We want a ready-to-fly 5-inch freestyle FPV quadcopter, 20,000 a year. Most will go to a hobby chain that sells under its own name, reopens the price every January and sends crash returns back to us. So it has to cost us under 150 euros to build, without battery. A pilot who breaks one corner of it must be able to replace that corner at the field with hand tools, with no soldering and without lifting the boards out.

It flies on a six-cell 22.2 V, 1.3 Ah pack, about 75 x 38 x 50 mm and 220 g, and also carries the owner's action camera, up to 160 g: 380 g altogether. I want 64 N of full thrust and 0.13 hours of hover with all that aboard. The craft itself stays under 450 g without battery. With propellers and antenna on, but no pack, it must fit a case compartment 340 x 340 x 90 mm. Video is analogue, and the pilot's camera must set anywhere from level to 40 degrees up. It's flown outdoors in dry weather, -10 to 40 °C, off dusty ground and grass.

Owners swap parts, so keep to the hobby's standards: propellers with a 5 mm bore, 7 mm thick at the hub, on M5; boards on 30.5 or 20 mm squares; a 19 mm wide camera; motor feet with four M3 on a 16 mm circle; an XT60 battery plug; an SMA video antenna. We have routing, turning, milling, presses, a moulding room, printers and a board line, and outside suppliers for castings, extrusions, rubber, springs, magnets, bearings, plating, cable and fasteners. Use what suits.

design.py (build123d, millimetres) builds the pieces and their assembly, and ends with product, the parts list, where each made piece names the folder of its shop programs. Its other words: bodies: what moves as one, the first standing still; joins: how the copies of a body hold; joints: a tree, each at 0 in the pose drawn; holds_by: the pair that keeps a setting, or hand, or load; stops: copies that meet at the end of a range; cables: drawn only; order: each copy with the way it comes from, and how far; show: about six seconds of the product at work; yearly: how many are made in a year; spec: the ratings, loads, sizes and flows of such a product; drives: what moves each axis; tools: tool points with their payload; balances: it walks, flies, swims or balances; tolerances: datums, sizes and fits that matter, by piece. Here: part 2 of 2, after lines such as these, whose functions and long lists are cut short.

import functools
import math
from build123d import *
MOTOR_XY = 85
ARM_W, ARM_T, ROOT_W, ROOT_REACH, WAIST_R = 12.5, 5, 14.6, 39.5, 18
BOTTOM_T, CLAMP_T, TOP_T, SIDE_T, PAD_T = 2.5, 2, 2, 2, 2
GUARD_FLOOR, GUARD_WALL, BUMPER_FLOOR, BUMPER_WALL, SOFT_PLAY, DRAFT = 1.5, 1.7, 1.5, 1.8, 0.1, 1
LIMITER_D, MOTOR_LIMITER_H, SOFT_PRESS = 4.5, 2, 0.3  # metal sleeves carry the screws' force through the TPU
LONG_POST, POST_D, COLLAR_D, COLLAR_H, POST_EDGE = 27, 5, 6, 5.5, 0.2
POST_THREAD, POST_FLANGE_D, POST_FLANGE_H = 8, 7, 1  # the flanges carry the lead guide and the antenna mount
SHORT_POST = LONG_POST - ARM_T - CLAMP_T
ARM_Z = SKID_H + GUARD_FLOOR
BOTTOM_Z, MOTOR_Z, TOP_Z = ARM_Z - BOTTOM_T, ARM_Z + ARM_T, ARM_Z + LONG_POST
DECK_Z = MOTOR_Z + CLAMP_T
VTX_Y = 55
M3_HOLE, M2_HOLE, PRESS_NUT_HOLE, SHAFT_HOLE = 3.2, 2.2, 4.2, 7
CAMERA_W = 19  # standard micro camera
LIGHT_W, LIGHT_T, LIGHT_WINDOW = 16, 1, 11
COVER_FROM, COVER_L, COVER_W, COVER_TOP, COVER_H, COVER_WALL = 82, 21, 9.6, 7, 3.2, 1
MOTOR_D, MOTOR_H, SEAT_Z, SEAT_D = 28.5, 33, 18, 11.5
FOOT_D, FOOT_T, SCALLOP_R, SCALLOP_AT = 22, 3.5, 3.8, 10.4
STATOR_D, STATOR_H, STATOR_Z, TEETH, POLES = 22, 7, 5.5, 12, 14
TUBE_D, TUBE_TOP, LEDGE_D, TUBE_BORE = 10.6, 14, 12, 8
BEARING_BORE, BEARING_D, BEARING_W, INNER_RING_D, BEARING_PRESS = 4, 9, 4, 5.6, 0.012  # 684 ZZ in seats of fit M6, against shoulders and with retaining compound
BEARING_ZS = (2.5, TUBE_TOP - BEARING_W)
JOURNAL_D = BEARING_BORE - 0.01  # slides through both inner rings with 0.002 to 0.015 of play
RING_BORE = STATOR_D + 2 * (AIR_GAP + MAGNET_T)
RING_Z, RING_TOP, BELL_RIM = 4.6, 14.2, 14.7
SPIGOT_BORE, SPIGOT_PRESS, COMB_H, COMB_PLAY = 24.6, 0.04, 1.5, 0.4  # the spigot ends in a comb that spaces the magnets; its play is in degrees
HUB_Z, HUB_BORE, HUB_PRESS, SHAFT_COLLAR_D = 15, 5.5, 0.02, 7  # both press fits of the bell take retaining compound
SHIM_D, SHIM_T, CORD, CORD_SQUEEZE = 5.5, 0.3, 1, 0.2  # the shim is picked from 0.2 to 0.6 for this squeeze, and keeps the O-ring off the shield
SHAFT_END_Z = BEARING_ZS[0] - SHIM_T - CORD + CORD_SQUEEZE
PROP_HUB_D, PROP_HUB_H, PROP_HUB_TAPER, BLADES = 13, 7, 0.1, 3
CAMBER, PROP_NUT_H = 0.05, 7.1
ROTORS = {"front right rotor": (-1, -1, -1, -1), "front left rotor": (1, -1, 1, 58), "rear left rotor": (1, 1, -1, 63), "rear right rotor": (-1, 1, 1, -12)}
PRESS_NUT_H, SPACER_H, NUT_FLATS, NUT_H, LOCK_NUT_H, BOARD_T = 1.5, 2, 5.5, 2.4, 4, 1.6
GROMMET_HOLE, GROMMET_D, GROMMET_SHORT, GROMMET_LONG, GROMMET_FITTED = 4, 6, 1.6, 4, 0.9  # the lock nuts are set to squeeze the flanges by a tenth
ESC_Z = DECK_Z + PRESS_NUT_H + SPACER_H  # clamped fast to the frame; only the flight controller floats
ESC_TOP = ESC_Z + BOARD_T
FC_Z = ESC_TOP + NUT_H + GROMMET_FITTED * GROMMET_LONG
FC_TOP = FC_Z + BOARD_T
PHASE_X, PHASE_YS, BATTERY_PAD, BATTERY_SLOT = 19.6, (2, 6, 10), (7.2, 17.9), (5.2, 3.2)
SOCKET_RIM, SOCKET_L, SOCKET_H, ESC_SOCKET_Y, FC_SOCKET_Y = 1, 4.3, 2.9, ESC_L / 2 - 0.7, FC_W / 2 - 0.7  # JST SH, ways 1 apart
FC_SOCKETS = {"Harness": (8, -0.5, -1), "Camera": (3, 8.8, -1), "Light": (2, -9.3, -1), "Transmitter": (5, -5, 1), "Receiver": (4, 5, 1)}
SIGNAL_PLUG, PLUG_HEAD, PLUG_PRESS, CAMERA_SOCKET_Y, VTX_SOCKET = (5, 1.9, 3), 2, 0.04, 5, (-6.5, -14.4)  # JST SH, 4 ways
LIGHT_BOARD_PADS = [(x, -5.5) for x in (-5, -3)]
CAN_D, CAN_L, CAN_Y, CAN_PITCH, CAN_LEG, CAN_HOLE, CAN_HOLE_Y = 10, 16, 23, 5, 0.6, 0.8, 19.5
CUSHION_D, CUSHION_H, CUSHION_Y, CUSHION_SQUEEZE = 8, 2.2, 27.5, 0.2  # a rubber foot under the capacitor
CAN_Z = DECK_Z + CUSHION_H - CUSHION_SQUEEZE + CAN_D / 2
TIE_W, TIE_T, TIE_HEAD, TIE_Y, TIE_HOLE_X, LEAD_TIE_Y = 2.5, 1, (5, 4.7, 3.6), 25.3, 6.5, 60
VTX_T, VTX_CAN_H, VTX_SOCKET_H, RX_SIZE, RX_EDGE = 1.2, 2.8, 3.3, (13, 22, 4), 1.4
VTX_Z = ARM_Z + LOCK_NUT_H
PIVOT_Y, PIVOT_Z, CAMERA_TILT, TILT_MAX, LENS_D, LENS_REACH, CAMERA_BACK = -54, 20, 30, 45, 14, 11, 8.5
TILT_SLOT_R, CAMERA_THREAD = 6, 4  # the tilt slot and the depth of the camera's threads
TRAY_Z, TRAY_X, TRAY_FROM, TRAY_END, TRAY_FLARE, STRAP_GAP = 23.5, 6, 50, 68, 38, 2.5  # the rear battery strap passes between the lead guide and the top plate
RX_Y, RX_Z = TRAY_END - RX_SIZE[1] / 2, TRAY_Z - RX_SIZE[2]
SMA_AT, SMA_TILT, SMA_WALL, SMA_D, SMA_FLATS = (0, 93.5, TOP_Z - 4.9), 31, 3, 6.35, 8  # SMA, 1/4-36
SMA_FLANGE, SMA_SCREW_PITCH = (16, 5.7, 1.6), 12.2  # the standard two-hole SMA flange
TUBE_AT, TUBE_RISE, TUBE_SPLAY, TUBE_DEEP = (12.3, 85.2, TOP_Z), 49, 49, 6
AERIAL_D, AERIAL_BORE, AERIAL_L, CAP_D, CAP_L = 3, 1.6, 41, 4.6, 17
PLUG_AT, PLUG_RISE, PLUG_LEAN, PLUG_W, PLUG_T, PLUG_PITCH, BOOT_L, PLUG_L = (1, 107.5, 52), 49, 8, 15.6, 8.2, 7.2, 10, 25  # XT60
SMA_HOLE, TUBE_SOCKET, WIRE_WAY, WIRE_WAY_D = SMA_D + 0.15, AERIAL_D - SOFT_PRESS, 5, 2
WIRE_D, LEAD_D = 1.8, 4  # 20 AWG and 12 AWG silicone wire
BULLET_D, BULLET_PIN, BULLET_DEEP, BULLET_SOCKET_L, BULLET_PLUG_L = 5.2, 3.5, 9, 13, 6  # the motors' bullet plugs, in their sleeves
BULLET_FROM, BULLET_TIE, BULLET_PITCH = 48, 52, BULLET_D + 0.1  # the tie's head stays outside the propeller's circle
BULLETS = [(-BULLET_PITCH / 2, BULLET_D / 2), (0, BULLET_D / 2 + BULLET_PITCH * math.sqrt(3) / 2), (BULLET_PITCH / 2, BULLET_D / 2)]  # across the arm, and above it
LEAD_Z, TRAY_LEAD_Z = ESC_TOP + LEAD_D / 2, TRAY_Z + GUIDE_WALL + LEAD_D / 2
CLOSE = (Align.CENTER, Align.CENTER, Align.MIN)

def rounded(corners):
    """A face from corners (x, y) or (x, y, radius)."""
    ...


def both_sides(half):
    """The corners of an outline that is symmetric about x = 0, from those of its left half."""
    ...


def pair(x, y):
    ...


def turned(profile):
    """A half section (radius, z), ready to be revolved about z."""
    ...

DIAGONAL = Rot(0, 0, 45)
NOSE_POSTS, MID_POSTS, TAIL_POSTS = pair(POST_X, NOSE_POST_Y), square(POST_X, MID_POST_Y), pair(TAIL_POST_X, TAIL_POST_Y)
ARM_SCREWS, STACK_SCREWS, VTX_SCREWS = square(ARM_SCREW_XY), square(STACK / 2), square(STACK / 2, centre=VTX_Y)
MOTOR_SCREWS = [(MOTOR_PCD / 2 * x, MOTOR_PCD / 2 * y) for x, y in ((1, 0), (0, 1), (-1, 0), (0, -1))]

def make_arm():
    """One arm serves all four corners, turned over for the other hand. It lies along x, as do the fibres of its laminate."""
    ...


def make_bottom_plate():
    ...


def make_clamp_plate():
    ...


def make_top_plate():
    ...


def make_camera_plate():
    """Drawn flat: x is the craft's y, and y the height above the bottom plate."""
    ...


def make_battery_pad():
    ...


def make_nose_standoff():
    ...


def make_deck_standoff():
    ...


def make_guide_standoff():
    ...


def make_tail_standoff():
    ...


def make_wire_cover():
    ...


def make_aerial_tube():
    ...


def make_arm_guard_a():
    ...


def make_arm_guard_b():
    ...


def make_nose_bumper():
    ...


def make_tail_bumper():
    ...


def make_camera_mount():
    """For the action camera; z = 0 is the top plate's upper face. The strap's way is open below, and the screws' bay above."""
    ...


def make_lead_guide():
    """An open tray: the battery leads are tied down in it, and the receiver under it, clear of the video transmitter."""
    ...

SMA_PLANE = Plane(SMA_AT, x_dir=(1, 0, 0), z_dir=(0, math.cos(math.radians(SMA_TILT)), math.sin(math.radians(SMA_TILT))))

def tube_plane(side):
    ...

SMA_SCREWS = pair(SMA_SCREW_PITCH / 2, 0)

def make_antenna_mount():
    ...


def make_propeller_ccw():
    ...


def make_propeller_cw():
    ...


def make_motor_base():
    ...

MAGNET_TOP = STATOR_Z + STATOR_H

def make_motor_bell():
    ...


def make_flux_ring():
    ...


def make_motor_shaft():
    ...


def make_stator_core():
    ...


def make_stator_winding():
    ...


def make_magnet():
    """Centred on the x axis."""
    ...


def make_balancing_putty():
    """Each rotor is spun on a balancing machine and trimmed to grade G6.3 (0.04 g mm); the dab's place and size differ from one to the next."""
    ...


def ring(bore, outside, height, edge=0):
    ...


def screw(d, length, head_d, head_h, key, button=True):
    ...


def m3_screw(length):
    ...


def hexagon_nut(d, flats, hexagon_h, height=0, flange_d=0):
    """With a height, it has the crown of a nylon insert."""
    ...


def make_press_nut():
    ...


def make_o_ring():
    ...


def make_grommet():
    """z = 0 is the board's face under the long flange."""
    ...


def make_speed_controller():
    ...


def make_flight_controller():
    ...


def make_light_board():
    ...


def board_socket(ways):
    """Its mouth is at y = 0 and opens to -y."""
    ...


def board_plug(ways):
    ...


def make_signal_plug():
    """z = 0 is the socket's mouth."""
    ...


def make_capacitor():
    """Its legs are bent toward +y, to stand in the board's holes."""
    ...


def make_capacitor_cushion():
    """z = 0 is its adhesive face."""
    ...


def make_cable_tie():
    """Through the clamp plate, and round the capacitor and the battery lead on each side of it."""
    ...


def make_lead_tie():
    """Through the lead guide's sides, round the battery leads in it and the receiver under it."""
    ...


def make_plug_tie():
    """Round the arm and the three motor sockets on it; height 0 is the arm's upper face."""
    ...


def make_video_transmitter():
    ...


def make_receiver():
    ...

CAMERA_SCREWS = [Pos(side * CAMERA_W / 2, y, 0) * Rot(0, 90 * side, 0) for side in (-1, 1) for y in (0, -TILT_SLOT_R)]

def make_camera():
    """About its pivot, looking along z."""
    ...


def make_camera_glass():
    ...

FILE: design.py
def make_sma_socket():
    """z = 0 is the outer face of the mount's wall; the flange lies behind it."""
    w, h, t = SMA_FLANGE
    with BuildPart() as socket:
        with BuildSketch(Plane.XY.offset(-SMA_WALL)):
            RectangleRounded(w, h, 1.5)
            with Locations(SMA_SCREWS):
                Circle(2 / 2, mode=Mode.SUBTRACT)
        extrude(amount=-t)
        with Locations((0, 0, -SMA_WALL)):
            Cylinder(SMA_D / 2, SMA_WALL + 8.5, align=CLOSE)
            Cylinder(2.4, 6.5, align=(Align.CENTER, Align.CENTER, Align.MAX))
    return socket.part


def make_antenna_plug():
    with BuildPart() as plug:
        with BuildSketch(Plane.XY.offset(4)):
            RegularPolygon(SMA_FLATS / 2, 6, major_radius=False)
        extrude(amount=6)
        with Locations((0, 0, 4)):
            Cylinder(3.8, 8, align=CLOSE)
            Cylinder(SMA_D / 2, 4.5, align=CLOSE, mode=Mode.SUBTRACT)
    return plug.part


def make_video_antenna():
    with BuildPart() as antenna:
        revolve(turned([(0, 12), (3, 12), (3, 22), (1.9, 26), (1.9, 47), (3, 49), (7.4, 49.5, 1.2), (7.4, 51.8), (7.1, 52), (7.4, 52.2), (7.4, 63.5, 1.5), (0, 63.5)]), Axis.Z)
    return antenna.part


def make_aerial_cap():
    with BuildPart() as cap:
        end, bore = AERIAL_L + 1.5, (AERIAL_D - SOFT_PRESS) / 2
        revolve(turned([(bore, end - CAP_L), (CAP_D / 2, end - CAP_L, 0.4), (CAP_D / 2, end, 2.2), (0, end), (0, AERIAL_L), (bore, AERIAL_L)]), Axis.Z)
    return cap.part


def plug_face(less=0):
    """The XT60 section, keyed by two cut corners."""
    x, y = PLUG_W / 2 - less, PLUG_T / 2 - less
    return rounded([(x, -y, 0.5), (x, y, 0.5), (2.4 - x, y, 0.5), (-x, y - 2.4, 0.5), (-x, 2.4 - y, 0.5), (2.4 - x, -y, 0.5)])


def below_seam(lift=0):
    """All that lies on the cover's side of the waved seam between plug and cover."""
    z = BOOT_L + lift
    with BuildPart() as below:
        extrude(Plane.XZ * rounded(both_sides([(PLUG_W, -1), (PLUG_W, z - 0.6), (7, z - 0.6, 3), (3.6, z + 0.9, 2), (1.6, z - 0.7, 2)])), PLUG_T, both=True)
    return below.part


def make_battery_plug():
    lip, cover = below_seam(1), below_seam()
    with BuildPart() as plug:
        extrude(plug_face(-0.4), PLUG_L)
        add(lip, mode=Mode.INTERSECT)
        extrude(plug_face(), PLUG_L)
        add(cover, mode=Mode.SUBTRACT)
        extrude(Pos(0, 0, PLUG_L) * plug_face(0.8), -8, mode=Mode.SUBTRACT)
        with Locations([(x, y, PLUG_L - 8) for x, y in pair(PLUG_PITCH / 2, 0)]):
            Cylinder(1.75, 7, align=CLOSE)
    return plug.part


def make_plug_cover():
    below = below_seam()
    with BuildPart() as cover:
        loft([plug_face(0.4), Pos(0, 0, BOOT_L + 1) * plug_face()], ruled=True)
        add(below, mode=Mode.INTERSECT)
        for z, length in ((1.8, 10), (4.2, 9), (6.6, 8)):
            with Locations([(0.6, y, z) for y in (-3.6, 3.6)]):
                Box(length, 1.6, 1)  # grip ribs
        with Locations(pair(PLUG_PITCH / 2, 0)):
            Hole(LEAD_D / 2 + 0.1)
    return cover.part


def make_motor_socket():
    """z = 0 is the end that its wire enters."""
    r, bore, end = BULLET_D / 2, BULLET_PIN / 2, BULLET_SOCKET_L
    with BuildPart() as socket:
        revolve(turned([(0, 0), (r, 0), (r, end), (bore, end), (bore, end - BULLET_DEEP), (0, end - BULLET_DEEP)]), Axis.Z)
    return socket.part


def make_motor_plug():
    """z = 0 is the socket's mouth."""
    r, pin, tip = BULLET_D / 2, (BULLET_PIN + PLUG_PRESS) / 2, 0.5 - BULLET_DEEP
    with BuildPart() as plug:
        revolve(turned([(0, tip), (pin, tip), (pin, 0), (r, 0), (r, BULLET_PLUG_L), (0, BULLET_PLUG_L)]), Axis.Z)
    return plug.part


def make_lead_sleeve():
    with BuildPart() as sleeve:
        with BuildSketch(Plane.YZ):
            with Locations((0, WIRE_D / 2 + 0.45)):
                SlotOverall(3 * WIRE_D + 1, WIRE_D + 0.9)
                SlotOverall(3 * WIRE_D + 0.4, WIRE_D + 0.3, mode=Mode.SUBTRACT)
        extrude(amount=5)
    return sleeve.part


# ---------------------------------------------------------------- places
FLIP = Rot(180, 0, 0)
CORNERS = [(x, y) for x, y, _, _ in ROTORS.values()]
MOTORS = [Pos(x * MOTOR_XY, y * MOTOR_XY, MOTOR_Z) for x, y in CORNERS]
SPUN = [motor * Rot(0, 0, row[3]) for motor, row in zip(MOTORS, ROTORS.values())]
ALONG_ARMS = [Pos(0, 0, MOTOR_Z) * Rot(0, 0, math.degrees(math.atan2(y, x))) for x, y in CORNERS]
CAMERA = Pos(0, PIVOT_Y, PIVOT_Z) * Rot(90 - CAMERA_TILT, 0, 0)
PLUG = Pos(*PLUG_AT) * Rot(PLUG_RISE - 90, 0, 0) * Rot(0, PLUG_LEAN, 0)
TUBES = [Location(tube_plane(side).offset(-TUBE_DEEP)) for side in (-1, 1)]
SMA = Location(SMA_PLANE)
ESC_SOCKET = Pos(0, -ESC_SOCKET_Y, ESC_TOP)
SOCKETS = {name: Pos(x, end * FC_SOCKET_Y, FC_TOP) * Rot(0, 0, 90 + 90 * end) for name, (_, x, end) in FC_SOCKETS.items()}
WAYS = {name: ways for name, (ways, _, _) in FC_SOCKETS.items()}
SIGNAL_SOCKETS = [CAMERA * Pos(0, CAMERA_SOCKET_Y, -CAMERA_BACK) * FLIP, Pos(0, VTX_Y, VTX_Z + VTX_T) * Pos(*VTX_SOCKET, VTX_SOCKET_H)]


def arm_place(x, y):
    return (Pos(0, 0, ARM_Z) * Rot(0, 0, 90 - 90 * x) if x == y else Pos(0, 0, MOTOR_Z) * Rot(0, 0, 90 - 90 * x) * FLIP) * DIAGONAL


def guard_place(x, y):
    return Pos(x * MOTOR_XY, y * MOTOR_XY, ARM_Z) * Rot(0, 0, 90 - 90 * y)


def standing(points, z):
    return [Pos(x, y, z) for x, y in points]


def hanging(points, z):
    return [Pos(x, y, z) * FLIP for x, y in points]


if __name__ == "__main__":
    arm, side_plate, cover, sleeve = make_arm(), make_camera_plate(), make_wire_cover(), make_lead_sleeve()
    guard_a, guard_b, prop_cw, prop_ccw = make_arm_guard_a(), make_arm_guard_b(), make_propeller_cw(), make_propeller_ccw()
    nose_post, deck_post, guide_post, tail_post = make_nose_standoff(), make_deck_standoff(), make_guide_standoff(), make_tail_standoff()
    base, bell, flux_ring, shaft = make_motor_base(), make_motor_bell(), make_flux_ring(), make_motor_shaft()
    core, winding, north, south, putty = make_stator_core(), make_stator_winding(), make_magnet(), make_magnet(), make_balancing_putty()
    o_ring, shim = make_o_ring(), ring(BEARING_BORE + 0.05, SHIM_D, SHIM_T)
    inner_ring, outer_ring = ring(BEARING_BORE, INNER_RING_D, BEARING_W), ring(INNER_RING_D + 0.3, BEARING_D, BEARING_W, 0.3)
    washer, shaft_screw, m2x5 = ring(2.7, 6, 0.5), screw(2.5, 5, 4.7, 1.4, 1.5), screw(2, 5, 3.8, 2, 1.5, button=False)
    prop_nut, board_nut, nylon_nut = hexagon_nut(5, 8, 5, PROP_NUT_H, 11.8), hexagon_nut(3, NUT_FLATS, NUT_H, LOCK_NUT_H), hexagon_nut(3, NUT_FLATS, NUT_H)
    press_nut, grommet, spacer = make_press_nut(), make_grommet(), ring(M3_HOLE, 6, SPACER_H)
    guard_limiter, bumper_limiter = ring(M3_HOLE, LIMITER_D, MOTOR_LIMITER_H), ring(M3_HOLE, LIMITER_D, BUMPER_FLOOR)
    m3x6, m3x8, m3x10, m3x12, m3x16, m3x28 = (m3_screw(length) for length in (6, 8, 10, 12, 16, 28))
    motor_socket, motor_plug, plug_tie = make_motor_socket(), make_motor_plug(), make_plug_tie()
    tube, cap, socket, plug, signal_plug = make_aerial_tube(), make_aerial_cap(), board_socket(WAYS["Harness"]), board_plug(WAYS["Harness"]), make_signal_plug()
    assembly = Compound(children=[
        Pos(0, 0, BOTTOM_Z) * make_bottom_plate(),  # Bottom plate-1
        *[arm_place(x, y) * arm for x, y in CORNERS],  # Arm
        Pos(0, 0, MOTOR_Z) * make_clamp_plate(),  # Clamp plate-1
        Pos(0, 0, TOP_Z) * make_top_plate(),  # Top plate-1
        Pos(0, 0, TOP_Z + TOP_T) * make_battery_pad(),  # Battery pad-1
        Pos(0, 0, TOP_Z + TOP_T) * make_camera_mount(),  # Camera mount-1
        *[place * guard_limiter for place in standing(MID_POSTS[:2], TOP_Z + TOP_T)],  # Mount sleeve
        *[place * m3x8 for place in standing(MID_POSTS[:2], TOP_Z + TOP_T + MOTOR_LIMITER_H)],  # Mount screw, thread lock
        *[Location(Plane.YZ.offset(x)) * Pos(0, ARM_Z) * side_plate for x in (-CAMERA_W / 2 - SIDE_T, CAMERA_W / 2)],  # Camera plate
        *[place * nose_post for place in standing(NOSE_POSTS, ARM_Z)],  # Nose standoff
        *[place * deck_post for place in standing(MID_POSTS[:2], DECK_Z)],  # Deck standoff
        *[place * guide_post for place in standing(MID_POSTS[2:], DECK_Z)],  # Guide standoff
        *[place * tail_post for place in standing(TAIL_POSTS, ARM_Z)],  # Tail standoff
        *[place * press_nut for place in standing(ARM_SCREWS + STACK_SCREWS, DECK_Z)],  # Press nut
        *[place * m3x12 for place in hanging(ARM_SCREWS, BOTTOM_Z)],  # Arm screw, thread lock
        *[place * m3x28 for place in hanging(STACK_SCREWS, BOTTOM_Z)],  # Stack screw, thread lock
        *[place * m3x16 for place in hanging(MID_POSTS, BOTTOM_Z)],  # Root screw, thread lock
        *[place * m3x10 for place in hanging(NOSE_POSTS + TAIL_POSTS, BOTTOM_Z - BUMPER_FLOOR)],  # Bumper screw, thread lock
        *[place * m3x6 for place in standing(NOSE_POSTS + MID_POSTS[2:] + TAIL_POSTS, TOP_Z + TOP_T)],  # Top screw, thread lock
        *[place * bumper_limiter for place in hanging(NOSE_POSTS + TAIL_POSTS, BOTTOM_Z)],  # Bumper sleeve
        Pos(0, 0, BOTTOM_Z) * make_nose_bumper(),  # Nose bumper-1
        Pos(0, 0, BOTTOM_Z) * make_tail_bumper(),  # Tail bumper-1
        *[guard_place(x, y) * guard_a for x, y in CORNERS if x == y],  # Arm guard A
        *[guard_place(x, y) * guard_b for x, y in CORNERS if x != y],  # Arm guard B
        *[place * Pos(COVER_FROM, 0, 0) * cover for place in ALONG_ARMS],  # Wire cover
        *[place * Pos(COVER_FROM + COVER_L + 0.3, 0, 0) * sleeve for place in ALONG_ARMS],  # Lead sleeve
        *[place * Pos(BULLET_FROM, y, z) * Rot(0, 90, 0) * motor_socket for place in ALONG_ARMS for y, z in BULLETS],  # Motor socket
        *[place * Pos(BULLET_FROM + BULLET_SOCKET_L, y, z) * Rot(0, 90, 0) * motor_plug for place in ALONG_ARMS for y, z in BULLETS],  # Motor plug
        *[place * Pos(BULLET_TIE, 0, 0) * Rot(0, 0, 90) * Rot(90, 0, 0) * plug_tie for place in ALONG_ARMS],  # Plug tie
        *[motor * base for motor in MOTORS],  # Motor base
        *[motor * place * m3x10 for motor in MOTORS for place in hanging(MOTOR_SCREWS, -ARM_T - MOTOR_LIMITER_H)],  # Motor screw, thread lock
        *[motor * place * guard_limiter for motor in MOTORS for place in hanging(MOTOR_SCREWS, -ARM_T)],  # Guard sleeve
        *[motor * core for motor in MOTORS],  # Stator core
        *[motor * winding for motor in MOTORS],  # Stator winding
        *[motor * Pos(0, 0, z) * outer_ring for motor in MOTORS for z in BEARING_ZS],  # Bearing outer ring
        *[motor * Pos(0, 0, z) * inner_ring for motor in MOTORS for z in BEARING_ZS],  # Bearing inner ring
        *[rotor * shaft for rotor in SPUN],  # Motor shaft
        *[rotor * bell for rotor in SPUN],  # Motor bell
        *[rotor * flux_ring for rotor in SPUN],  # Rotor flux ring
        *[rotor * Rot(0, 0, k * 360 / POLES) * north for rotor in SPUN for k in range(0, POLES, 2)],  # Rotor magnet N
        *[rotor * Rot(0, 0, k * 360 / POLES) * south for rotor in SPUN for k in range(1, POLES, 2)],  # Rotor magnet S
        *[rotor * putty for rotor in SPUN],  # Balancing putty
        *[rotor * Pos(0, 0, BEARING_ZS[0] - SHIM_T) * shim for rotor in SPUN],  # Preload shim
        *[rotor * Pos(0, 0, SHAFT_END_Z + (CORD - CORD_SQUEEZE) / 2) * o_ring for rotor in SPUN],  # Preload O-ring
        *[rotor * Pos(0, 0, SHAFT_END_Z - 0.5) * washer for rotor in SPUN],  # Shaft washer
        *[rotor * Pos(0, 0, SHAFT_END_Z - 0.5) * FLIP * shaft_screw for rotor in SPUN],  # Shaft screw, thread lock
        *[rotor * Pos(0, 0, SEAT_Z) * prop_cw for rotor in SPUN[0::2]],  # Propeller CW
        *[rotor * Pos(0, 0, SEAT_Z) * prop_ccw for rotor in SPUN[1::2]],  # Propeller CCW
        *[rotor * Pos(0, 0, SEAT_Z + PROP_HUB_H) * prop_nut for rotor in SPUN],  # Propeller lock nut
        Pos(0, 0, ARM_Z + LIGHT_T) * Rot(0, 180, 0) * make_light_board(),  # Light board-1
        Pos(0, 0, ESC_Z) * make_speed_controller(),  # Speed controller-1
        Pos(0, 0, FC_Z) * make_flight_controller(),  # Flight controller-1
        *[place * spacer for place in standing(STACK_SCREWS, ESC_Z - SPACER_H)],  # Stack spacer
        *[place * nylon_nut for place in standing(STACK_SCREWS, ESC_TOP)],  # Stack nut
        *[place * grommet for place in hanging(STACK_SCREWS, FC_Z)],  # Grommet
        *[place * board_nut for place in standing(STACK_SCREWS, FC_TOP + GROMMET_FITTED * GROMMET_SHORT) + standing(VTX_SCREWS, ARM_Z) + standing(VTX_SCREWS, VTX_Z + VTX_T)],  # Board lock nut
        *[place * socket for place in (ESC_SOCKET, SOCKETS["Harness"])],  # Harness socket
        *[place * plug for place in (ESC_SOCKET, SOCKETS["Harness"])],  # Harness plug
        SOCKETS["Camera"] * board_socket(WAYS["Camera"]),  # Camera socket-1
        SOCKETS["Camera"] * board_plug(WAYS["Camera"]),  # Camera plug-1
        SOCKETS["Light"] * board_socket(WAYS["Light"]),  # Light socket-1
        SOCKETS["Light"] * board_plug(WAYS["Light"]),  # Light plug-1
        SOCKETS["Transmitter"] * board_socket(WAYS["Transmitter"]),  # Transmitter socket-1
        SOCKETS["Transmitter"] * board_plug(WAYS["Transmitter"]),  # Transmitter plug-1
        SOCKETS["Receiver"] * board_socket(WAYS["Receiver"]),  # Receiver socket-1
        SOCKETS["Receiver"] * board_plug(WAYS["Receiver"]),  # Receiver plug-1
        Pos(0, CAN_Y, CAN_Z) * Rot(-90, 0, 0) * make_capacitor(),  # Capacitor-1
        Pos(0, CUSHION_Y, DECK_Z) * FLIP * make_capacitor_cushion(),  # Capacitor cushion-1
        Pos(0, TIE_Y, 0) * Rot(90, 0, 0) * make_cable_tie(),  # Cable tie-1
        Pos(0, LEAD_TIE_Y, 0) * Rot(90, 0, 0) * make_lead_tie(),  # Lead tie-1
        Pos(0, VTX_Y, VTX_Z) * make_video_transmitter(),  # Video transmitter-1
        *[place * m3x12 for place in hanging(VTX_SCREWS, BOTTOM_Z)],  # Transmitter screw
        Pos(0, RX_Y, RX_Z) * make_receiver(),  # Receiver-1
        CAMERA * make_camera(),  # Camera-1
        CAMERA * make_camera_glass(),  # Camera lens-1
        *[CAMERA * place * Pos(0, 0, SIDE_T) * m2x5 for place in CAMERA_SCREWS],  # Camera screw, nylon patch
        *[place * signal_plug for place in SIGNAL_SOCKETS],  # Signal plug
        make_lead_guide(),  # Lead guide-1
        make_antenna_mount(),  # Antenna mount-1
        SMA * make_sma_socket(),  # SMA socket-1
        *[SMA * place * m2x5 for place in standing(SMA_SCREWS, 0)],  # SMA screw, nylon patch
        SMA * make_antenna_plug(),  # Antenna plug-1
        SMA * make_video_antenna(),  # Video antenna-1
        *[place * tube for place in TUBES],  # Aerial tube
        *[place * cap for place in TUBES],  # Aerial cap
        PLUG * make_battery_plug(),  # Battery plug-1
        PLUG * make_plug_cover(),  # Plug cover-1
    ])


# ---------------------------------------------------------------- wiring
def cable(d, colour, points, first="frame"):
    """A lead through the points; it leaves each one parallel to the line between its neighbours."""
    points = [Vector(*p) if isinstance(p, tuple) else p for p in points]
    ways = [(points[min(k + 1, len(points) - 1)] - points[max(k - 1, 0)]).normalized() for k in range(len(points))]
    return {"d": d, "finish": colour, "through": [[first if k == 0 else "frame", [round(v, 2) for v in p], [round(v, 3) for v in w]] for k, (p, w) in enumerate(zip(points, ways))]}


def spot(place, x, y, z):
    return (place * Pos(x, y, z)).position


def on_arm(x, y, points):
    """Points on the arm at corner x, y, from their places along and across it and their heights."""
    return [(x * (r - across) / math.sqrt(2), y * (r + across) / math.sqrt(2), z) for r, across, z in points]


def motor_wire(x, y, k):
    """Wire k of the motor at corner x, y, as far as its plug; 0 lies outermost on the arm."""
    row, low, centre, end = (k - 1) * WIRE_D, MOTOR_Z + WIRE_D / 2 + 0.2, MOTOR_XY * math.sqrt(2), BULLET_FROM + BULLET_SOCKET_L + BULLET_PLUG_L
    flat, across, high = low - 0.1, BULLETS[k][0], MOTOR_Z + BULLETS[k][1]
    points = [(centre - 7.6, row, MOTOR_Z + FOOT_T - 0.2), (centre - 10, row, low + 0.9), (centre - 14, row, low + 0.15), (COVER_FROM + COVER_L - 6, row, flat), (COVER_FROM + 6, row, flat)]
    rise = [(COVER_FROM - 0.5, 0), (end + 11.4, 0.157), (end + 8.25, 0.5), (end + 5.1, 0.843), (end + 2, 0.985), (end, 1)]
    return cable(WIRE_D, "black rubber", on_arm(x, y, points + [(r, row + (across - row) * part, flat + (high - flat) * part) for r, part in rise]))


def phase_wire(x, y, k):
    """From the socket of motor wire k to the speed controller; 0 ends on the nearest pad."""
    row, across, high, pad = (k - 1) * WIRE_D, BULLETS[k][0], MOTOR_Z + BULLETS[k][1], PHASE_YS[2 - k]
    points = on_arm(x, y, [(BULLET_FROM, across, high), (BULLET_FROM - 1.5, across, high), (43, row, high + 0.7), (34, row, ESC_TOP + (1, 1.8, 2)[k])])
    on_board = [(22.4 - 1.3 * k, 16 - 0.6 * k, ESC_TOP + 2.2 + 1.1 * k), (PHASE_X + 0.8 - 0.3 * k, pad + 3, ESC_TOP + 1.6 + 0.4 * k), (PHASE_X, pad, ESC_TOP + WIRE_D / 2)]
    return cable(WIRE_D, "black rubber", points + [(x * u, y * v, z) for u, v, z in on_board])


def battery_lead(side):
    x, pair_x = side * BATTERY_PAD[0], side * LEAD_D / 2
    return cable(LEAD_D, "red plastic" if side > 0 else "black rubber", [
        (x, BATTERY_PAD[1], LEAD_Z), (x, 22, LEAD_Z), (x, TIE_Y + 2, LEAD_Z + 0.1), (side * 6.9, 36, 22.2), (side * 5.4, 43, 24.9), (side * 3.3, TRAY_FROM, TRAY_LEAD_Z + 0.1), (side * 2.2, 56, TRAY_LEAD_Z + 0.1), (pair_x, LEAD_TIE_Y + 2, TRAY_LEAD_Z),
        (pair_x, 71, 28.2), (pair_x, 80.5, 33.8), (side * 2.4, 92.5, 41.5), *(spot(PLUG, side * PLUG_PITCH / 2, 0, z) for z in (-2, 4, BOOT_L))])


def plugged(place, ways, k, reach=2):
    """The last two points of the wire in way k of a board's plug, counted from its -x end."""
    return [spot(place, k - (ways - 1) / 2, -PLUG_HEAD - y, SOCKET_H / 2) for y in (reach, 0)]


def harness_wire(k):
    colour, ways = ("red", "black", "white", "white", "white", "white", "yellow", "green")[k], WAYS["Harness"]
    return cable(0.8, colour + " plastic", [*plugged(ESC_SOCKET, ways, k)[::-1], (k - 3.7, -28, (ESC_TOP + FC_TOP + SOCKET_H) / 2), *plugged(SOCKETS["Harness"], ways, k, 4.5)])


def signal_wire(colour, name, k, way, first="frame"):
    """A thin wire along the way, which ends in that plug on the flight controller."""
    return cable(0.9, colour + " plastic", [*way, *plugged(SOCKETS[name], WAYS[name], k)], first)


def aerial_wire(side, tube):
    return cable(1.1, "black rubber", [(3 * side, TRAY_END, RX_Z + 2), (3.4 * side, TRAY_END + 4, RX_Z + 1.5), (4.6 * side, 77, RX_Z + 2.2), *(spot(tube, 0, 0, z) for z in (-WIRE_WAY, 0, AERIAL_L - 2))])


# Supply rails
#   battery, 22.2 V (25.2 V full), 140 A at full throttle: XT60 plug, two 12 AWG leads, the speed controller's battery pads and capacitor
#     two flat clamps between those pads, and one on the flight controller, hold surges to 33 V: under the 40 V MOSFETs, the 36 V converters and the 35 V capacitor
#   gate rail, 10 V 70 mA, and logic rail, 3.3 V 50 mA: a step-down converter and a linear regulator (0.34 W, 21 K over the board) on the speed controller
#   battery to the flight controller, 1 A: the eight-way harness, with four motor signals, the current signal and telemetry
#   5 V 1 A and 12 V 1 A: two step-down converters on the flight controller; 3.3 V 0.3 A: its linear regulator
# Consumers
#   each motor, 35 A peak: its own six-MOSFET bridge of 45 A, three 20 AWG wires under the arm's cover, each with a 40 A plug; position by back EMF, braking by the bridge
#   camera, 5 V 0.12 A: three wires with a plug at each end; light board, 5 V 0.04 A: two wires through the clamp plate to a plug
#   video transmitter, 12 V 0.38 A: four wires with a plug at each end (serial port 1), coaxial lead to the SMA socket
#   receiver, 5 V 0.1 A: four wires to a plug (serial port 2), two aerial wires into the tubes
#   inertial sensor, barometer, overlay chip and log memory: on the flight controller
# The craft has no stop button, switch or fuse: the radio's arming switch, or the loss of its signal, stops all four bridges, and the plug cuts the supply.
# Full current is borne in bursts only, and in the propellers' wash; the flight controller reads the shunts and the battery's volts,
# warns the pilot, adds up the heat of successive bursts, and cuts the current back to 60 A at its limit.
cables = [
    *(wire(x, y, k) for wire in (motor_wire, phase_wire) for x, y in CORNERS for k in range(3)),
    *(battery_lead(side) for side in (-1, 1)),
    *(harness_wire(k) for k in range(WAYS["Harness"])),
    *(signal_wire(colour, "Camera", k, [spot(SIGNAL_SOCKETS[0], k - 1, 0, PLUG_HEAD), *((x + 1.1 * k, y, z) for x, y, z in ((-1, -38.6, 17.6), (-0.4, -35.2, 19), (1.5, -33.5, 23.5), (4.4, -30.5, 26.8), (6.4, -26, 27.2)))], "camera")
      for k, colour in enumerate(("red", "black", "yellow"))),
    *(signal_wire(colour, "Light", k, [(x, y, ARM_Z + LIGHT_T + 0.45), (x, -12, 8.3), (x, -21, 8.6), (x - 0.5, -25.5, 12), (k - 7.6, -26.2, 19), (k - 8.9, -25.2, 25)])
      for k, (colour, (x, y)) in enumerate(zip(("red", "black"), LIGHT_BOARD_PADS))),
    *(signal_wire(colour, "Transmitter", k, [spot(SIGNAL_SOCKETS[1], 1.5 - k, 0, PLUG_HEAD), (-3.8 - k, 41.2, 19.5), (-0.7 - 0.9 * k, 41.4, 23.2), (-0.8 - 0.9 * k, 38.6, 26.8), (-3.2 - k, 30, 27.2)])
      for k, colour in enumerate(("red", "black", "yellow", "white"))),
    *(signal_wire(colour, "Receiver", k, [(3.2 - 0.9 * k, TRAY_END - RX_SIZE[1], RX_Z + 2), (3.2 - 0.9 * k, 42.6, RX_Z + 2.9), (3.2 - 0.9 * k, 39, 26.4), (6.4 - k, 30, 27.2)])
      for k, colour in enumerate(("red", "black", "white", "green"))),
    *(aerial_wire(side, tube) for side, tube in zip((-1, 1), TUBES)),
    cable(1.8, "#b98a62 plastic", [(0, VTX_Y + 16.4, VTX_Z + VTX_T + 1.8), (0, 75, 15.2), (0, 80.5, 20), spot(SMA, 0, 0, -SMA_WALL - 6.5)]),
]


# ---------------------------------------------------------------- product
def made(folder, material, finish, **more):
    return {"folder": folder, "material": material, "finish": finish, **more}


def bought(name, material, finish, grams, **more):
    return {"bought": name, "material": material, "finish": finish, "grams": grams, **more}


def thread(male, d, pitch, start, end):
    return {"male": male, "d": d, "pitch": pitch, "from": start, "to": end}


def copies(name, count, first=1):
    return [f"{name}-{k}" for k in range(first, first + count)]


def of_motor(name, n, each=1):
    return copies(name, each, (n - 1) * each + 1)


def put(names, way=None, travel=40, **more):
    return {"put": [names] if isinstance(names, str) else names, **({"from": list(way), "travel": travel} if way else {}), **more}


def post_threads(length):
    return [thread(False, 3, 0.5, [0, 0, 0], [0, 0, POST_THREAD]), thread(False, 3, 0.5, [0, 0, length], [0, 0, length - POST_THREAD])]


def propeller(n):
    return f"Propeller {'CW' if n % 2 else 'CCW'}-{(n + 1) // 2}"


def guard(n):
    return f"Arm guard {'A' if n % 2 else 'B'}-{(n + 1) // 2}"


def magnets(n):
    return [*of_motor("Rotor magnet N", n, POLES // 2), *of_motor("Rotor magnet S", n, POLES // 2)]


def rotor_copies(n):
    single = ("Motor shaft", "Motor bell", "Rotor flux ring", "Balancing putty", "Preload shim", "Preload O-ring", "Shaft washer", "Shaft screw, thread lock", "Propeller lock nut")
    return [*(f"{name}-{n}" for name in single), propeller(n), *magnets(n), *of_motor("Bearing inner ring", n, 2)]


def motor_joins(n):
    return [[f"Motor shaft-{n}", f"Motor bell-{n}", "press"], [f"Rotor flux ring-{n}", f"Motor bell-{n}", "press"], [f"Stator core-{n}", f"Motor base-{n}", "glue"],
            *([piece, f"Rotor flux ring-{n}", "glue"] for piece in [*magnets(n), f"Balancing putty-{n}"]),
            *([race, f"Motor base-{n}", "press"] for race in of_motor("Bearing outer ring", n, 2)),
            *([sleeve, guard(n), "press"] for sleeve in of_motor("Guard sleeve", n, 4)),
            *([f"Plug tie-{n}", piece, "tie"] for piece in [f"Arm-{n}", *of_motor("Motor socket", n, 3)]),
            *([plug, socket, "press"] for plug, socket in zip(of_motor("Motor plug", n, 3), of_motor("Motor socket", n, 3))),
            [f"Wire cover-{n}", f"Arm-{n}", "glue"]]  # adhesive tape, peeled off to change a motor


def motor_steps(n):
    bearings = list(zip(of_motor("Bearing outer ring", n, 2), of_motor("Bearing inner ring", n, 2)))
    rotor = [put(f"Motor bell-{n}"), put(f"Motor shaft-{n}", DOWN), put(f"Rotor flux ring-{n}", DOWN), put(magnets(n), DOWN), put(f"Balancing putty-{n}", DOWN)]
    motor = [put(f"Motor base-{n}"), put(list(bearings[0]), DOWN), put(list(bearings[1]), UP), put([f"Stator core-{n}", f"Stator winding-{n}"], UP), put(f"@rotor {n}", UP),
             *(put(f"{name}-{n}", DOWN) for name in ("Preload shim", "Preload O-ring", "Shaft washer", "Shaft screw, thread lock"))]
    return [{"group": f"rotor {n}", "steps": rotor}, {"group": f"motor {n}", "steps": motor}, put(f"@motor {n}", UP),
            {"group": f"guard {n}", "steps": [put(guard(n)), put(of_motor("Guard sleeve", n, 4), DOWN)]}, put(f"@guard {n}", DOWN), put(of_motor("Motor screw, thread lock", n, 4), DOWN)]


def on_controller(name, part):
    """The copy of a socket or plug on the flight controller; the speed controller has the harness's first."""
    return f"{name} {part}-{2 if name == 'Harness' else 1}"


def plug_in(name):
    return put(on_controller(name, "plug"), (0, FC_SOCKETS[name][2], 0), 4)


UP, DOWN, AHEAD, FOUR = (0, 0, 1), (0, 0, -1), (0, -1, 0), range(1, 5)
SMA_WAY, PLUG_WAY = tuple(SMA_PLANE.z_dir), tuple(Plane(PLUG).z_dir)
LAMINATE, CARBON, LIME, SMOKE, BLACK, SOLDER_MASK = "phenolic laminate", "#232427 plastic", "#c4ee26 plastic", "#8d8c88 clear plastic", "black anodised", "#17395c plastic"
STATOR = "wound stator 2207 for a brushless outrunner motor, 12 slots, 1800 KV, 35 A, sensorless"

CAMERA_UNIT = "FPV micro camera 19 x 19, 1200 TVL, 2.1 mm lens, 5 V 0.6 W"
ANTENNA_UNIT = "5.8 GHz circular antenna, 60 mm, SMA plug"
PLUG_UNIT = "XT60H battery plug with cover, 60 A, for a 6S 22.2 V 1.3 Ah pack"
SMA_PITCH = 25.4 / 36
RPM = 30000

product = {
    "name": "5-inch FPV freestyle quadcopter",
    "yearly": 20000,
    "pieces": {
        "Bottom plate": made("bottom_plate", LAMINATE, CARBON),
        "Arm": made("arm", LAMINATE, CARBON),
        "Clamp plate": made("clamp_plate", LAMINATE, CARBON),
        "Top plate": made("top_plate", LAMINATE, CARBON),
        "Camera plate": made("camera_plate", LAMINATE, CARBON),
        "Battery pad": made("battery_pad", "rubber EPDM", "black rubber"),
        "Nose standoff": made("nose_standoff", "aluminium 6061-T6", BLACK, threads=post_threads(LONG_POST)),
        "Deck standoff": made("deck_standoff", "aluminium 6061-T6", BLACK, threads=post_threads(SHORT_POST)),
        "Guide standoff": made("guide_standoff", "aluminium 6061-T6", BLACK, threads=post_threads(SHORT_POST)),
        "Tail standoff": made("tail_standoff", "aluminium 6061-T6", BLACK, threads=post_threads(LONG_POST)),
        "Nose bumper": made("nose_bumper", "TPU", LIME),
        "Tail bumper": made("tail_bumper", "TPU", LIME),
        "Arm guard A": made("arm_guard_a", "TPU", LIME),
        "Arm guard B": made("arm_guard_b", "TPU", LIME),
        "Lead guide": made("lead_guide", "TPU", LIME),
        "Antenna mount": made("antenna_mount", "TPU", LIME),
        "Camera mount": made("camera_mount", "TPU", LIME),
        "Wire cover": made("wire_cover", "PC", "#45464a plastic"),
        "Aerial tube": made("aerial_tube", "PA6", "black plastic"),
        "Propeller CW": made("propeller_cw", "PC", SMOKE),
        "Propeller CCW": made("propeller_ccw", "PC", SMOKE),
        "Motor base": made("motor_base", "aluminium 7075-T6", BLACK),
        "Motor bell": made("motor_bell", "aluminium 6061-T6", BLACK),  # a grade that doesn't crack under the lasting stress of its press fit
        "Rotor flux ring": made("flux_ring", "mild steel S235", "#45464a paint"),
        "Motor shaft": made("motor_shaft", "stainless steel 420", "stainless steel"),
        "Speed controller": made("speed_controller", "FR4", SOLDER_MASK),
        "Flight controller": made("flight_controller", "FR4", SOLDER_MASK),
        "Light board": made("light_board", "FR4", "black plastic"),
        "Press nut": {"bought": "CLINCH M3", "finish": "blackened steel"},  # a broaching nut, whose knurled shank cuts into the laminate
        "Arm screw, thread lock": {"bought": "ISO7380 M3x12", "finish": "nickel"},
        "Stack screw, thread lock": {"bought": "ISO7380 M3x28", "finish": "nickel"},
        "Root screw, thread lock": {"bought": "ISO7380 M3x16", "finish": "nickel"},
        "Bumper screw, thread lock": {"bought": "ISO7380 M3x10", "finish": "nickel"},
        "Top screw, thread lock": {"bought": "ISO7380 M3x6", "finish": "nickel"},
        "Mount screw, thread lock": {"bought": "ISO7380 M3x8", "finish": "nickel"},
        "Motor screw, thread lock": {"bought": "ISO7380 M3x10", "finish": "nickel"},
        "Transmitter screw": {"bought": "ISO7380 M3x12", "finish": "nickel"},
        "Shaft screw, thread lock": {"bought": "ISO7380 M2.5x5"},
        "Camera screw, nylon patch": {"bought": "ISO4762 M2x5", "finish": "nickel"},
        "SMA screw, nylon patch": {"bought": "ISO4762 M2x5", "finish": "nickel"},
        "Shaft washer": {"bought": "ISO7089 M2.5", "finish": "brass"},
        "Board lock nut": {"bought": "ISO10511 M3"},
        "Preload O-ring": {"bought": "ORING 4x1"},
        "Bearing outer ring": {"bought": "BEARING 684"},
        "Bearing inner ring": {"bought": "BEARING 684"},
        "Propeller lock nut": bought("flanged nylon-insert lock nut M5, DIN 6926", "aluminium", BLACK, 0.8, threads=[thread(False, 5, 0.8, [0, 0, 0], [0, 0, PROP_NUT_H])]),
        "Stator core": bought(STATOR, "silicon steel", "#2c3a30 paint", 7.5),
        "Stator winding": bought(STATOR, "copper", "copper", 5),
        "Rotor magnet N": bought("arc magnet N48SH, 7 x 4.5 x 2, north inside and marked, nickel plated", "neodymium", "nickel", 0.47),
        "Rotor magnet S": bought("arc magnet N48SH, 7 x 4.5 x 2, south inside, nickel plated", "neodymium", "nickel", 0.47),
        "Balancing putty": bought("two-part epoxy balancing putty", "epoxy", "#2f6fc0 plastic", 0.01),
        "Preload shim": bought("shim ring 4 x 5.5, stainless, picked from 0.2 to 0.6 thick", "stainless steel", "stainless steel", 0.03),
        "Lead sleeve": bought("heat-shrink sleeve 6 mm", "rubber", "black rubber", 0.05),
        "Grommet": bought("silicone damping grommet M3 for a 4 mm hole", "silicone", "#c9c9c4 rubber", 0.12),
        "Stack spacer": bought("round spacer M3 x 2, bore 3.2, outside 6, nylon", "PA6", "black plastic", 0.05),
        "Stack nut": bought("hexagon nut M3, DIN 934, nylon", "PA6", "black plastic", 0.05, threads=[thread(False, 3, 0.5, [0, 0, 0], [0, 0, NUT_H])]),
        "Guard sleeve": bought("round spacer M3 x 2, bore 3.2, outside 4.5, brass, nickel plated", "brass", "nickel", 0.13),
        "Mount sleeve": bought("round spacer M3 x 2, bore 3.2, outside 4.5, brass, nickel plated", "brass", "nickel", 0.13),
        "Motor socket": bought("bullet socket 3.5 mm, 40 A, gold plated, in a sleeve marked 1, 2 or 3", "brass", "black plastic", 0.9),
        "Motor plug": bought("bullet plug 3.5 mm, 40 A, gold plated, in a sleeve marked 1, 2 or 3", "brass", "black plastic", 0.8),
        "Bumper sleeve": bought("round spacer M3 x 1.5, bore 3.2, outside 4.5, brass, nickel plated", "brass", "nickel", 0.1),
        **{f"{name} socket": bought(f"JST SH socket SM{ways:02}B-SRSS-TB, {ways} ways, 1 A", "PA6", "white plastic", 0.025 * ways) for name, ways in WAYS.items()},
        **{f"{name} plug": bought(f"JST SH plug SHR-{ways:02}V-S, {ways} ways, keyed", "PA6", "white plastic", 0.01 * ways) for name, ways in WAYS.items()},
        "Signal plug": bought("JST SH plug SHR-04V-S, 4 ways, keyed", "PA6", "white plastic", 0.04),
        "Capacitor": bought("electrolytic capacitor 470 uF 35 V, low ESR, 10 x 16", "aluminium", "black plastic", 2),
        "Capacitor cushion": bought("self-adhesive rubber foot 8 x 2.2, 1 kg", "rubber", "black rubber", 0.12),
        **{name: bought("cable tie 2.5 x 100, nylon, 80 N", "PA6", "black plastic", 0.2, flexible=True) for name in ("Cable tie", "Lead tie", "Plug tie")},
        "Video transmitter": bought("5.8 GHz video transmitter module, 800 mW, 7 to 26 V 4.6 W, MMCX socket", "FR4", "#3a3d40 paint", 7.2),
        "Receiver": bought("2.4 GHz radio receiver module in a sleeve, 5 V 0.5 W, two aerials", "FR4", "#2f5a48 plastic", 2.5),
        # The camera's four threads are brass inserts
        "Camera": bought(CAMERA_UNIT, "ABS", "black plastic", 7.5, threads=[thread(False, 2, 0.4, [s * CAMERA_W / 2, y, 0], [s * (CAMERA_W / 2 - CAMERA_THREAD), y, 0]) for s in (-1, 1) for y in (0, -TILT_SLOT_R)]),
        "Camera lens": bought(CAMERA_UNIT, "glass", "#101820 clear", 0.2),
        "SMA socket": bought("SMA socket with a two-hole flange, tapped M2, on an MMCX pigtail", "brass", "gold", 3.5,
                             threads=[thread(True, SMA_D, SMA_PITCH, [0, 0, 0], [0, 0, 8.5]), *(thread(False, 2, 0.4, [x, y, -SMA_WALL], [x, y, -SMA_WALL - SMA_FLANGE[2]]) for x, y in SMA_SCREWS)]),
        "Antenna plug": bought(ANTENNA_UNIT, "brass", "gold", 2.5, threads=[thread(False, SMA_D, SMA_PITCH, [0, 0, 4], [0, 0, 8.5])]),
        "Video antenna": bought(ANTENNA_UNIT, "ABS", "black plastic", 4.5),
        "Aerial cap": bought("vinyl end cap for 3 mm, 17 long", "rubber", "black plastic", 0.2),
        "Battery plug": bought(PLUG_UNIT, "PA6", "#f5b82e plastic", 3.5),
        "Plug cover": bought(PLUG_UNIT, "PA6", "#5b5e66 plastic", 0.8),
    },
    "bodies": {"frame": ["Bottom plate-1"], **{name: rotor_copies(n) for n, name in enumerate(ROTORS, 1)}, "camera": ["Camera-1", "Camera lens-1", "Signal plug-1", *copies("Camera screw, nylon patch", 4)]},
    "joins": [
        *(join for n in FOUR for join in motor_joins(n)),
        *([nut, "Clamp plate-1", "press"] for nut in copies("Press nut", 8)),
        *([sleeve, f"{end} bumper-1", "press"] for sleeve, end in zip(copies("Bumper sleeve", 4), ("Nose", "Nose", "Tail", "Tail"))),
        *([side, plate, "press"] for side in copies("Camera plate", 2) for plate in ("Bottom plate-1", "Top plate-1")),
        ["Battery pad-1", "Top plate-1", "glue"], ["Light board-1", "Bottom plate-1", "glue"], ["Capacitor cushion-1", "Clamp plate-1", "glue"],  # adhesive backing and foam tape
        ["Cable tie-1", "Capacitor-1", "tie"], ["Cable tie-1", "Clamp plate-1", "tie"], ["Lead tie-1", "Lead guide-1", "tie"], ["Lead tie-1", "Receiver-1", "tie"],
        ["Capacitor-1", "Speed controller-1", "solder"], ["Harness socket-1", "Speed controller-1", "solder"], *([on_controller(name, "socket"), "Flight controller-1", "solder"] for name in FC_SOCKETS),
        # The plugs hold by their ribs and contacts, and pull out by hand
        ["Signal plug-1", "Camera-1", "press"], ["Signal plug-2", "Video transmitter-1", "press"], ["Harness plug-1", "Harness socket-1", "press"],
        *([on_controller(name, "plug"), on_controller(name, "socket"), "press"] for name in FC_SOCKETS),
        *([f"Aerial cap-{k}", f"Aerial tube-{k}", "press"] for k in (1, 2)),
        *([sleeve, "Camera mount-1", "press"] for sleeve in copies("Mount sleeve", 2)),
        *([f"{a}-{k}", b, "press"] for a, b in (("Aerial tube", "Antenna mount-1"), ("Tail standoff", "Antenna mount-1"), ("Guide standoff", "Lead guide-1")) for k in (1, 2)),
    ],
    "joints": [
        *({"name": name, "type": "hinge", "on": "frame", "moves": name, "at": [x * MOTOR_XY, y * MOTOR_XY, MOTOR_Z + STATOR_Z + STATOR_H / 2], "axis": [0, 0, way]} for name, (x, y, way, _) in ROTORS.items()),
        {"name": "camera tilt", "type": "hinge", "on": "frame", "moves": "camera", "at": [0, PIVOT_Y, PIVOT_Z], "axis": [-1, 0, 0], "range": [-CAMERA_TILT, TILT_MAX - CAMERA_TILT],
         "holds_by": ["Camera screw, nylon patch-1", "Camera plate-1"]},
    ],
    "stops": [{"joint": "camera tilt", "at": at, "between": ["Camera screw, nylon patch-2", "Camera plate-1"]} for at in (-CAMERA_TILT, TILT_MAX - CAMERA_TILT)],
    # The peak is 35 A at 1800 rpm a volt; the lasting torque is an estimate
    "drives": [{"joint": name, "by": [f"Stator core-{n}", f"Rotor flux ring-{n}"], "rated": 0.11, "peak": 0.19, "speed": RPM * 6} for n, name in enumerate(ROTORS, 1)],
    "tools": [{"on": "Battery pad-1", "at": [0, 0, TOP_Z + TOP_T + PAD_T], "payload_kg": 0.38}],
    "balances": True,
    "tolerances": {
        "Motor base": {"datums": [[0, FOOT_D / 2 - 0.6, 0], [0, (BEARING_D - BEARING_PRESS) / 2, BEARING_ZS[1] + 2]],
                       "features": [*({"at": [0, 0, z + 2], "d": BEARING_D - BEARING_PRESS, "size": "H6", "position": 0.02} for z in BEARING_ZS),
                                    *({"at": [0, (BEARING_D + TUBE_BORE) / 4, z], "place": 0.03} for z in (BEARING_ZS[0] + BEARING_W, BEARING_ZS[1]))]},
        "Motor shaft": {"datums": [[0, JOURNAL_D / 2 + 0.4, TUBE_TOP], [0, JOURNAL_D / 2, BEARING_ZS[1] + 2]],
                        "features": [{"at": [0, JOURNAL_D / 2, BEARING_ZS[1] + 2], "size": "h5", "ra": 0.4},
                                     {"at": [0, (HUB_BORE + HUB_PRESS) / 2, HUB_Z + 1], "size": "h5"}, {"at": [0, JOURNAL_D / 2 - 0.4, SHAFT_END_Z], "place": 0.03}]},
        "Motor bell": {"datums": [[0, SEAT_D / 2 - 1, SEAT_Z], [0, HUB_BORE / 2, HUB_Z + 1]],
                       "features": [{"at": [0, HUB_BORE / 2, HUB_Z + 1], "size": "H6"}, {"at": [0, (RING_BORE + SPIGOT_PRESS) / 2, RING_TOP - 1], "size": "h6", "position": 0.02}]},
        "Rotor flux ring": {"datums": [[0, MOTOR_D / 2 - 0.4, RING_TOP], [0, RING_BORE / 2, MAGNET_TOP]], "features": [{"at": [0, RING_BORE / 2, MAGNET_TOP], "size": "H6"}]},
    },
    "cables": cables,
    "order": [
        put("Bottom plate-1"), put("Light board-1", UP), *(put(f"Arm-{n}", UP) for n in FOUR),
        {"group": "deck", "steps": [put("Clamp plate-1"), put(copies("Press nut", 8), UP), put("Capacitor cushion-1", UP)]}, put("@deck", UP),
        put(copies("Arm screw, thread lock", 4), DOWN), put(copies("Stack screw, thread lock", 4), DOWN),
        put(copies("Deck standoff", 2) + copies("Guide standoff", 2), UP), put(copies("Root screw, thread lock", 4), DOWN),
        *(step for end, first in (("Nose", 1), ("Tail", 3))
          for step in ({"group": f"{end} bumper", "steps": [put(f"{end} bumper-1"), put(copies("Bumper sleeve", 2, first), DOWN)]}, put(f"@{end} bumper", DOWN))),
        put(copies("Nose standoff", 2) + copies("Tail standoff", 2), UP), put(copies("Bumper screw, thread lock", 4), DOWN),
        *(step for n in FOUR for step in motor_steps(n)),
        put(copies("Lead sleeve", 4), in_place="threaded"),
        put(copies("Transmitter screw", 4), DOWN), put(copies("Board lock nut", 4, 5), UP), put("Video transmitter-1", UP), put(copies("Board lock nut", 4, 9), UP), put("Signal plug-2", UP),
        {"group": "speed controller", "steps": [put("Speed controller-1"), put("Harness socket-1", UP), put("Capacitor-1", UP), put("Harness plug-1", AHEAD)]},
        put(copies("Stack spacer", 4), UP), put("@speed controller", UP), put(copies("Stack nut", 4), UP), put("Cable tie-1", in_place="tied"),
        put(["Battery plug-1", "Plug cover-1"], PLUG_WAY),  # the plug comes with the board, soldered to its leads
        *(put([f"Motor socket-{3 * n + k}" for n in FOUR], UP) for k in (-2, 0, -1)),  # these too come with the board, on its motor leads; the upper one goes on last
        *(put(plug, Plane(along).x_dir, 12) for n, along in enumerate(ALONG_ARMS, 1) for plug in of_motor("Motor plug", n, 3)),
        put(copies("Plug tie", 4), in_place="tied"), put(copies("Wire cover", 4), UP, 5),
        {"group": "flight controller", "steps": [put("Flight controller-1"), put([on_controller(name, "socket") for name in FC_SOCKETS], UP), put(copies("Grommet", 4), UP)]},
        put("@flight controller", UP), put(copies("Board lock nut", 4), UP), *(plug_in(name) for name in ("Harness", "Light", "Transmitter")),
        {"group": "lead guide", "steps": [put("Lead guide-1"), put("Receiver-1", DOWN)]}, put("@lead guide", UP), put("Lead tie-1", in_place="tied"), plug_in("Receiver"),
        {"group": "tail", "steps": [put("Antenna mount-1"), put("SMA socket-1", [-v for v in SMA_WAY]), put(copies("SMA screw, nylon patch", 2), SMA_WAY),
                                    *(put(f"{name}-{k}", tube_plane(side).z_dir, 50) for name in ("Aerial tube", "Aerial cap") for k, side in ((1, -1), (2, 1)))]},
        put("@tail", UP),
        {"group": "camera", "steps": [put(["Camera-1", "Camera lens-1"]), put("Signal plug-1", Plane(SIGNAL_SOCKETS[0]).z_dir),
                                      put("Camera plate-1", (-1, 0, 0)), put(copies("Camera screw, nylon patch", 2), (-1, 0, 0)),
                                      put("Camera plate-2", (1, 0, 0)), put(copies("Camera screw, nylon patch", 2, 3), (1, 0, 0))]},
        put("@camera", UP), plug_in("Camera"), put("Top plate-1", UP), put(copies("Top screw, thread lock", 6), UP), put("Battery pad-1", UP),
        {"group": "action camera mount", "steps": [put("Camera mount-1"), put(copies("Mount sleeve", 2), DOWN)]},
        put("@action camera mount", UP), put(copies("Mount screw, thread lock", 2), UP),
        put(["Antenna plug-1", "Video antenna-1"], SMA_WAY), put([propeller(n) for n in FOUR], UP), put(copies("Propeller lock nut", 4), UP),
    ],
    "show": [
        {"move": {"camera tilt": TILT_MAX - CAMERA_TILT}, "seconds": 0.7},  # set by hand, with its screws loosened
        {"move": {"camera tilt": -CAMERA_TILT}, "seconds": 0.9},
        {"move": {"camera tilt": 0}, "seconds": 0.6},
        {"light": True, "seconds": 0.4},
        {"move": {name: 360 for name in ROTORS}, "seconds": 1.2},
        {"move": {name: 2520 for name in ROTORS}, "seconds": 2.6, "steady": True},
    ],
    "spec": {"grams": 423, "volts": 22.2, "run_hours": 0.13, "celsius": [-10, 40], "rpm": RPM, "use": "outdoor",  # the mass is without the battery
             "loads": [{"on": f"Motor base-{n}", "newtons": 16, "way": [0, 0, 1]} for n in FOUR]},  # full thrust
}
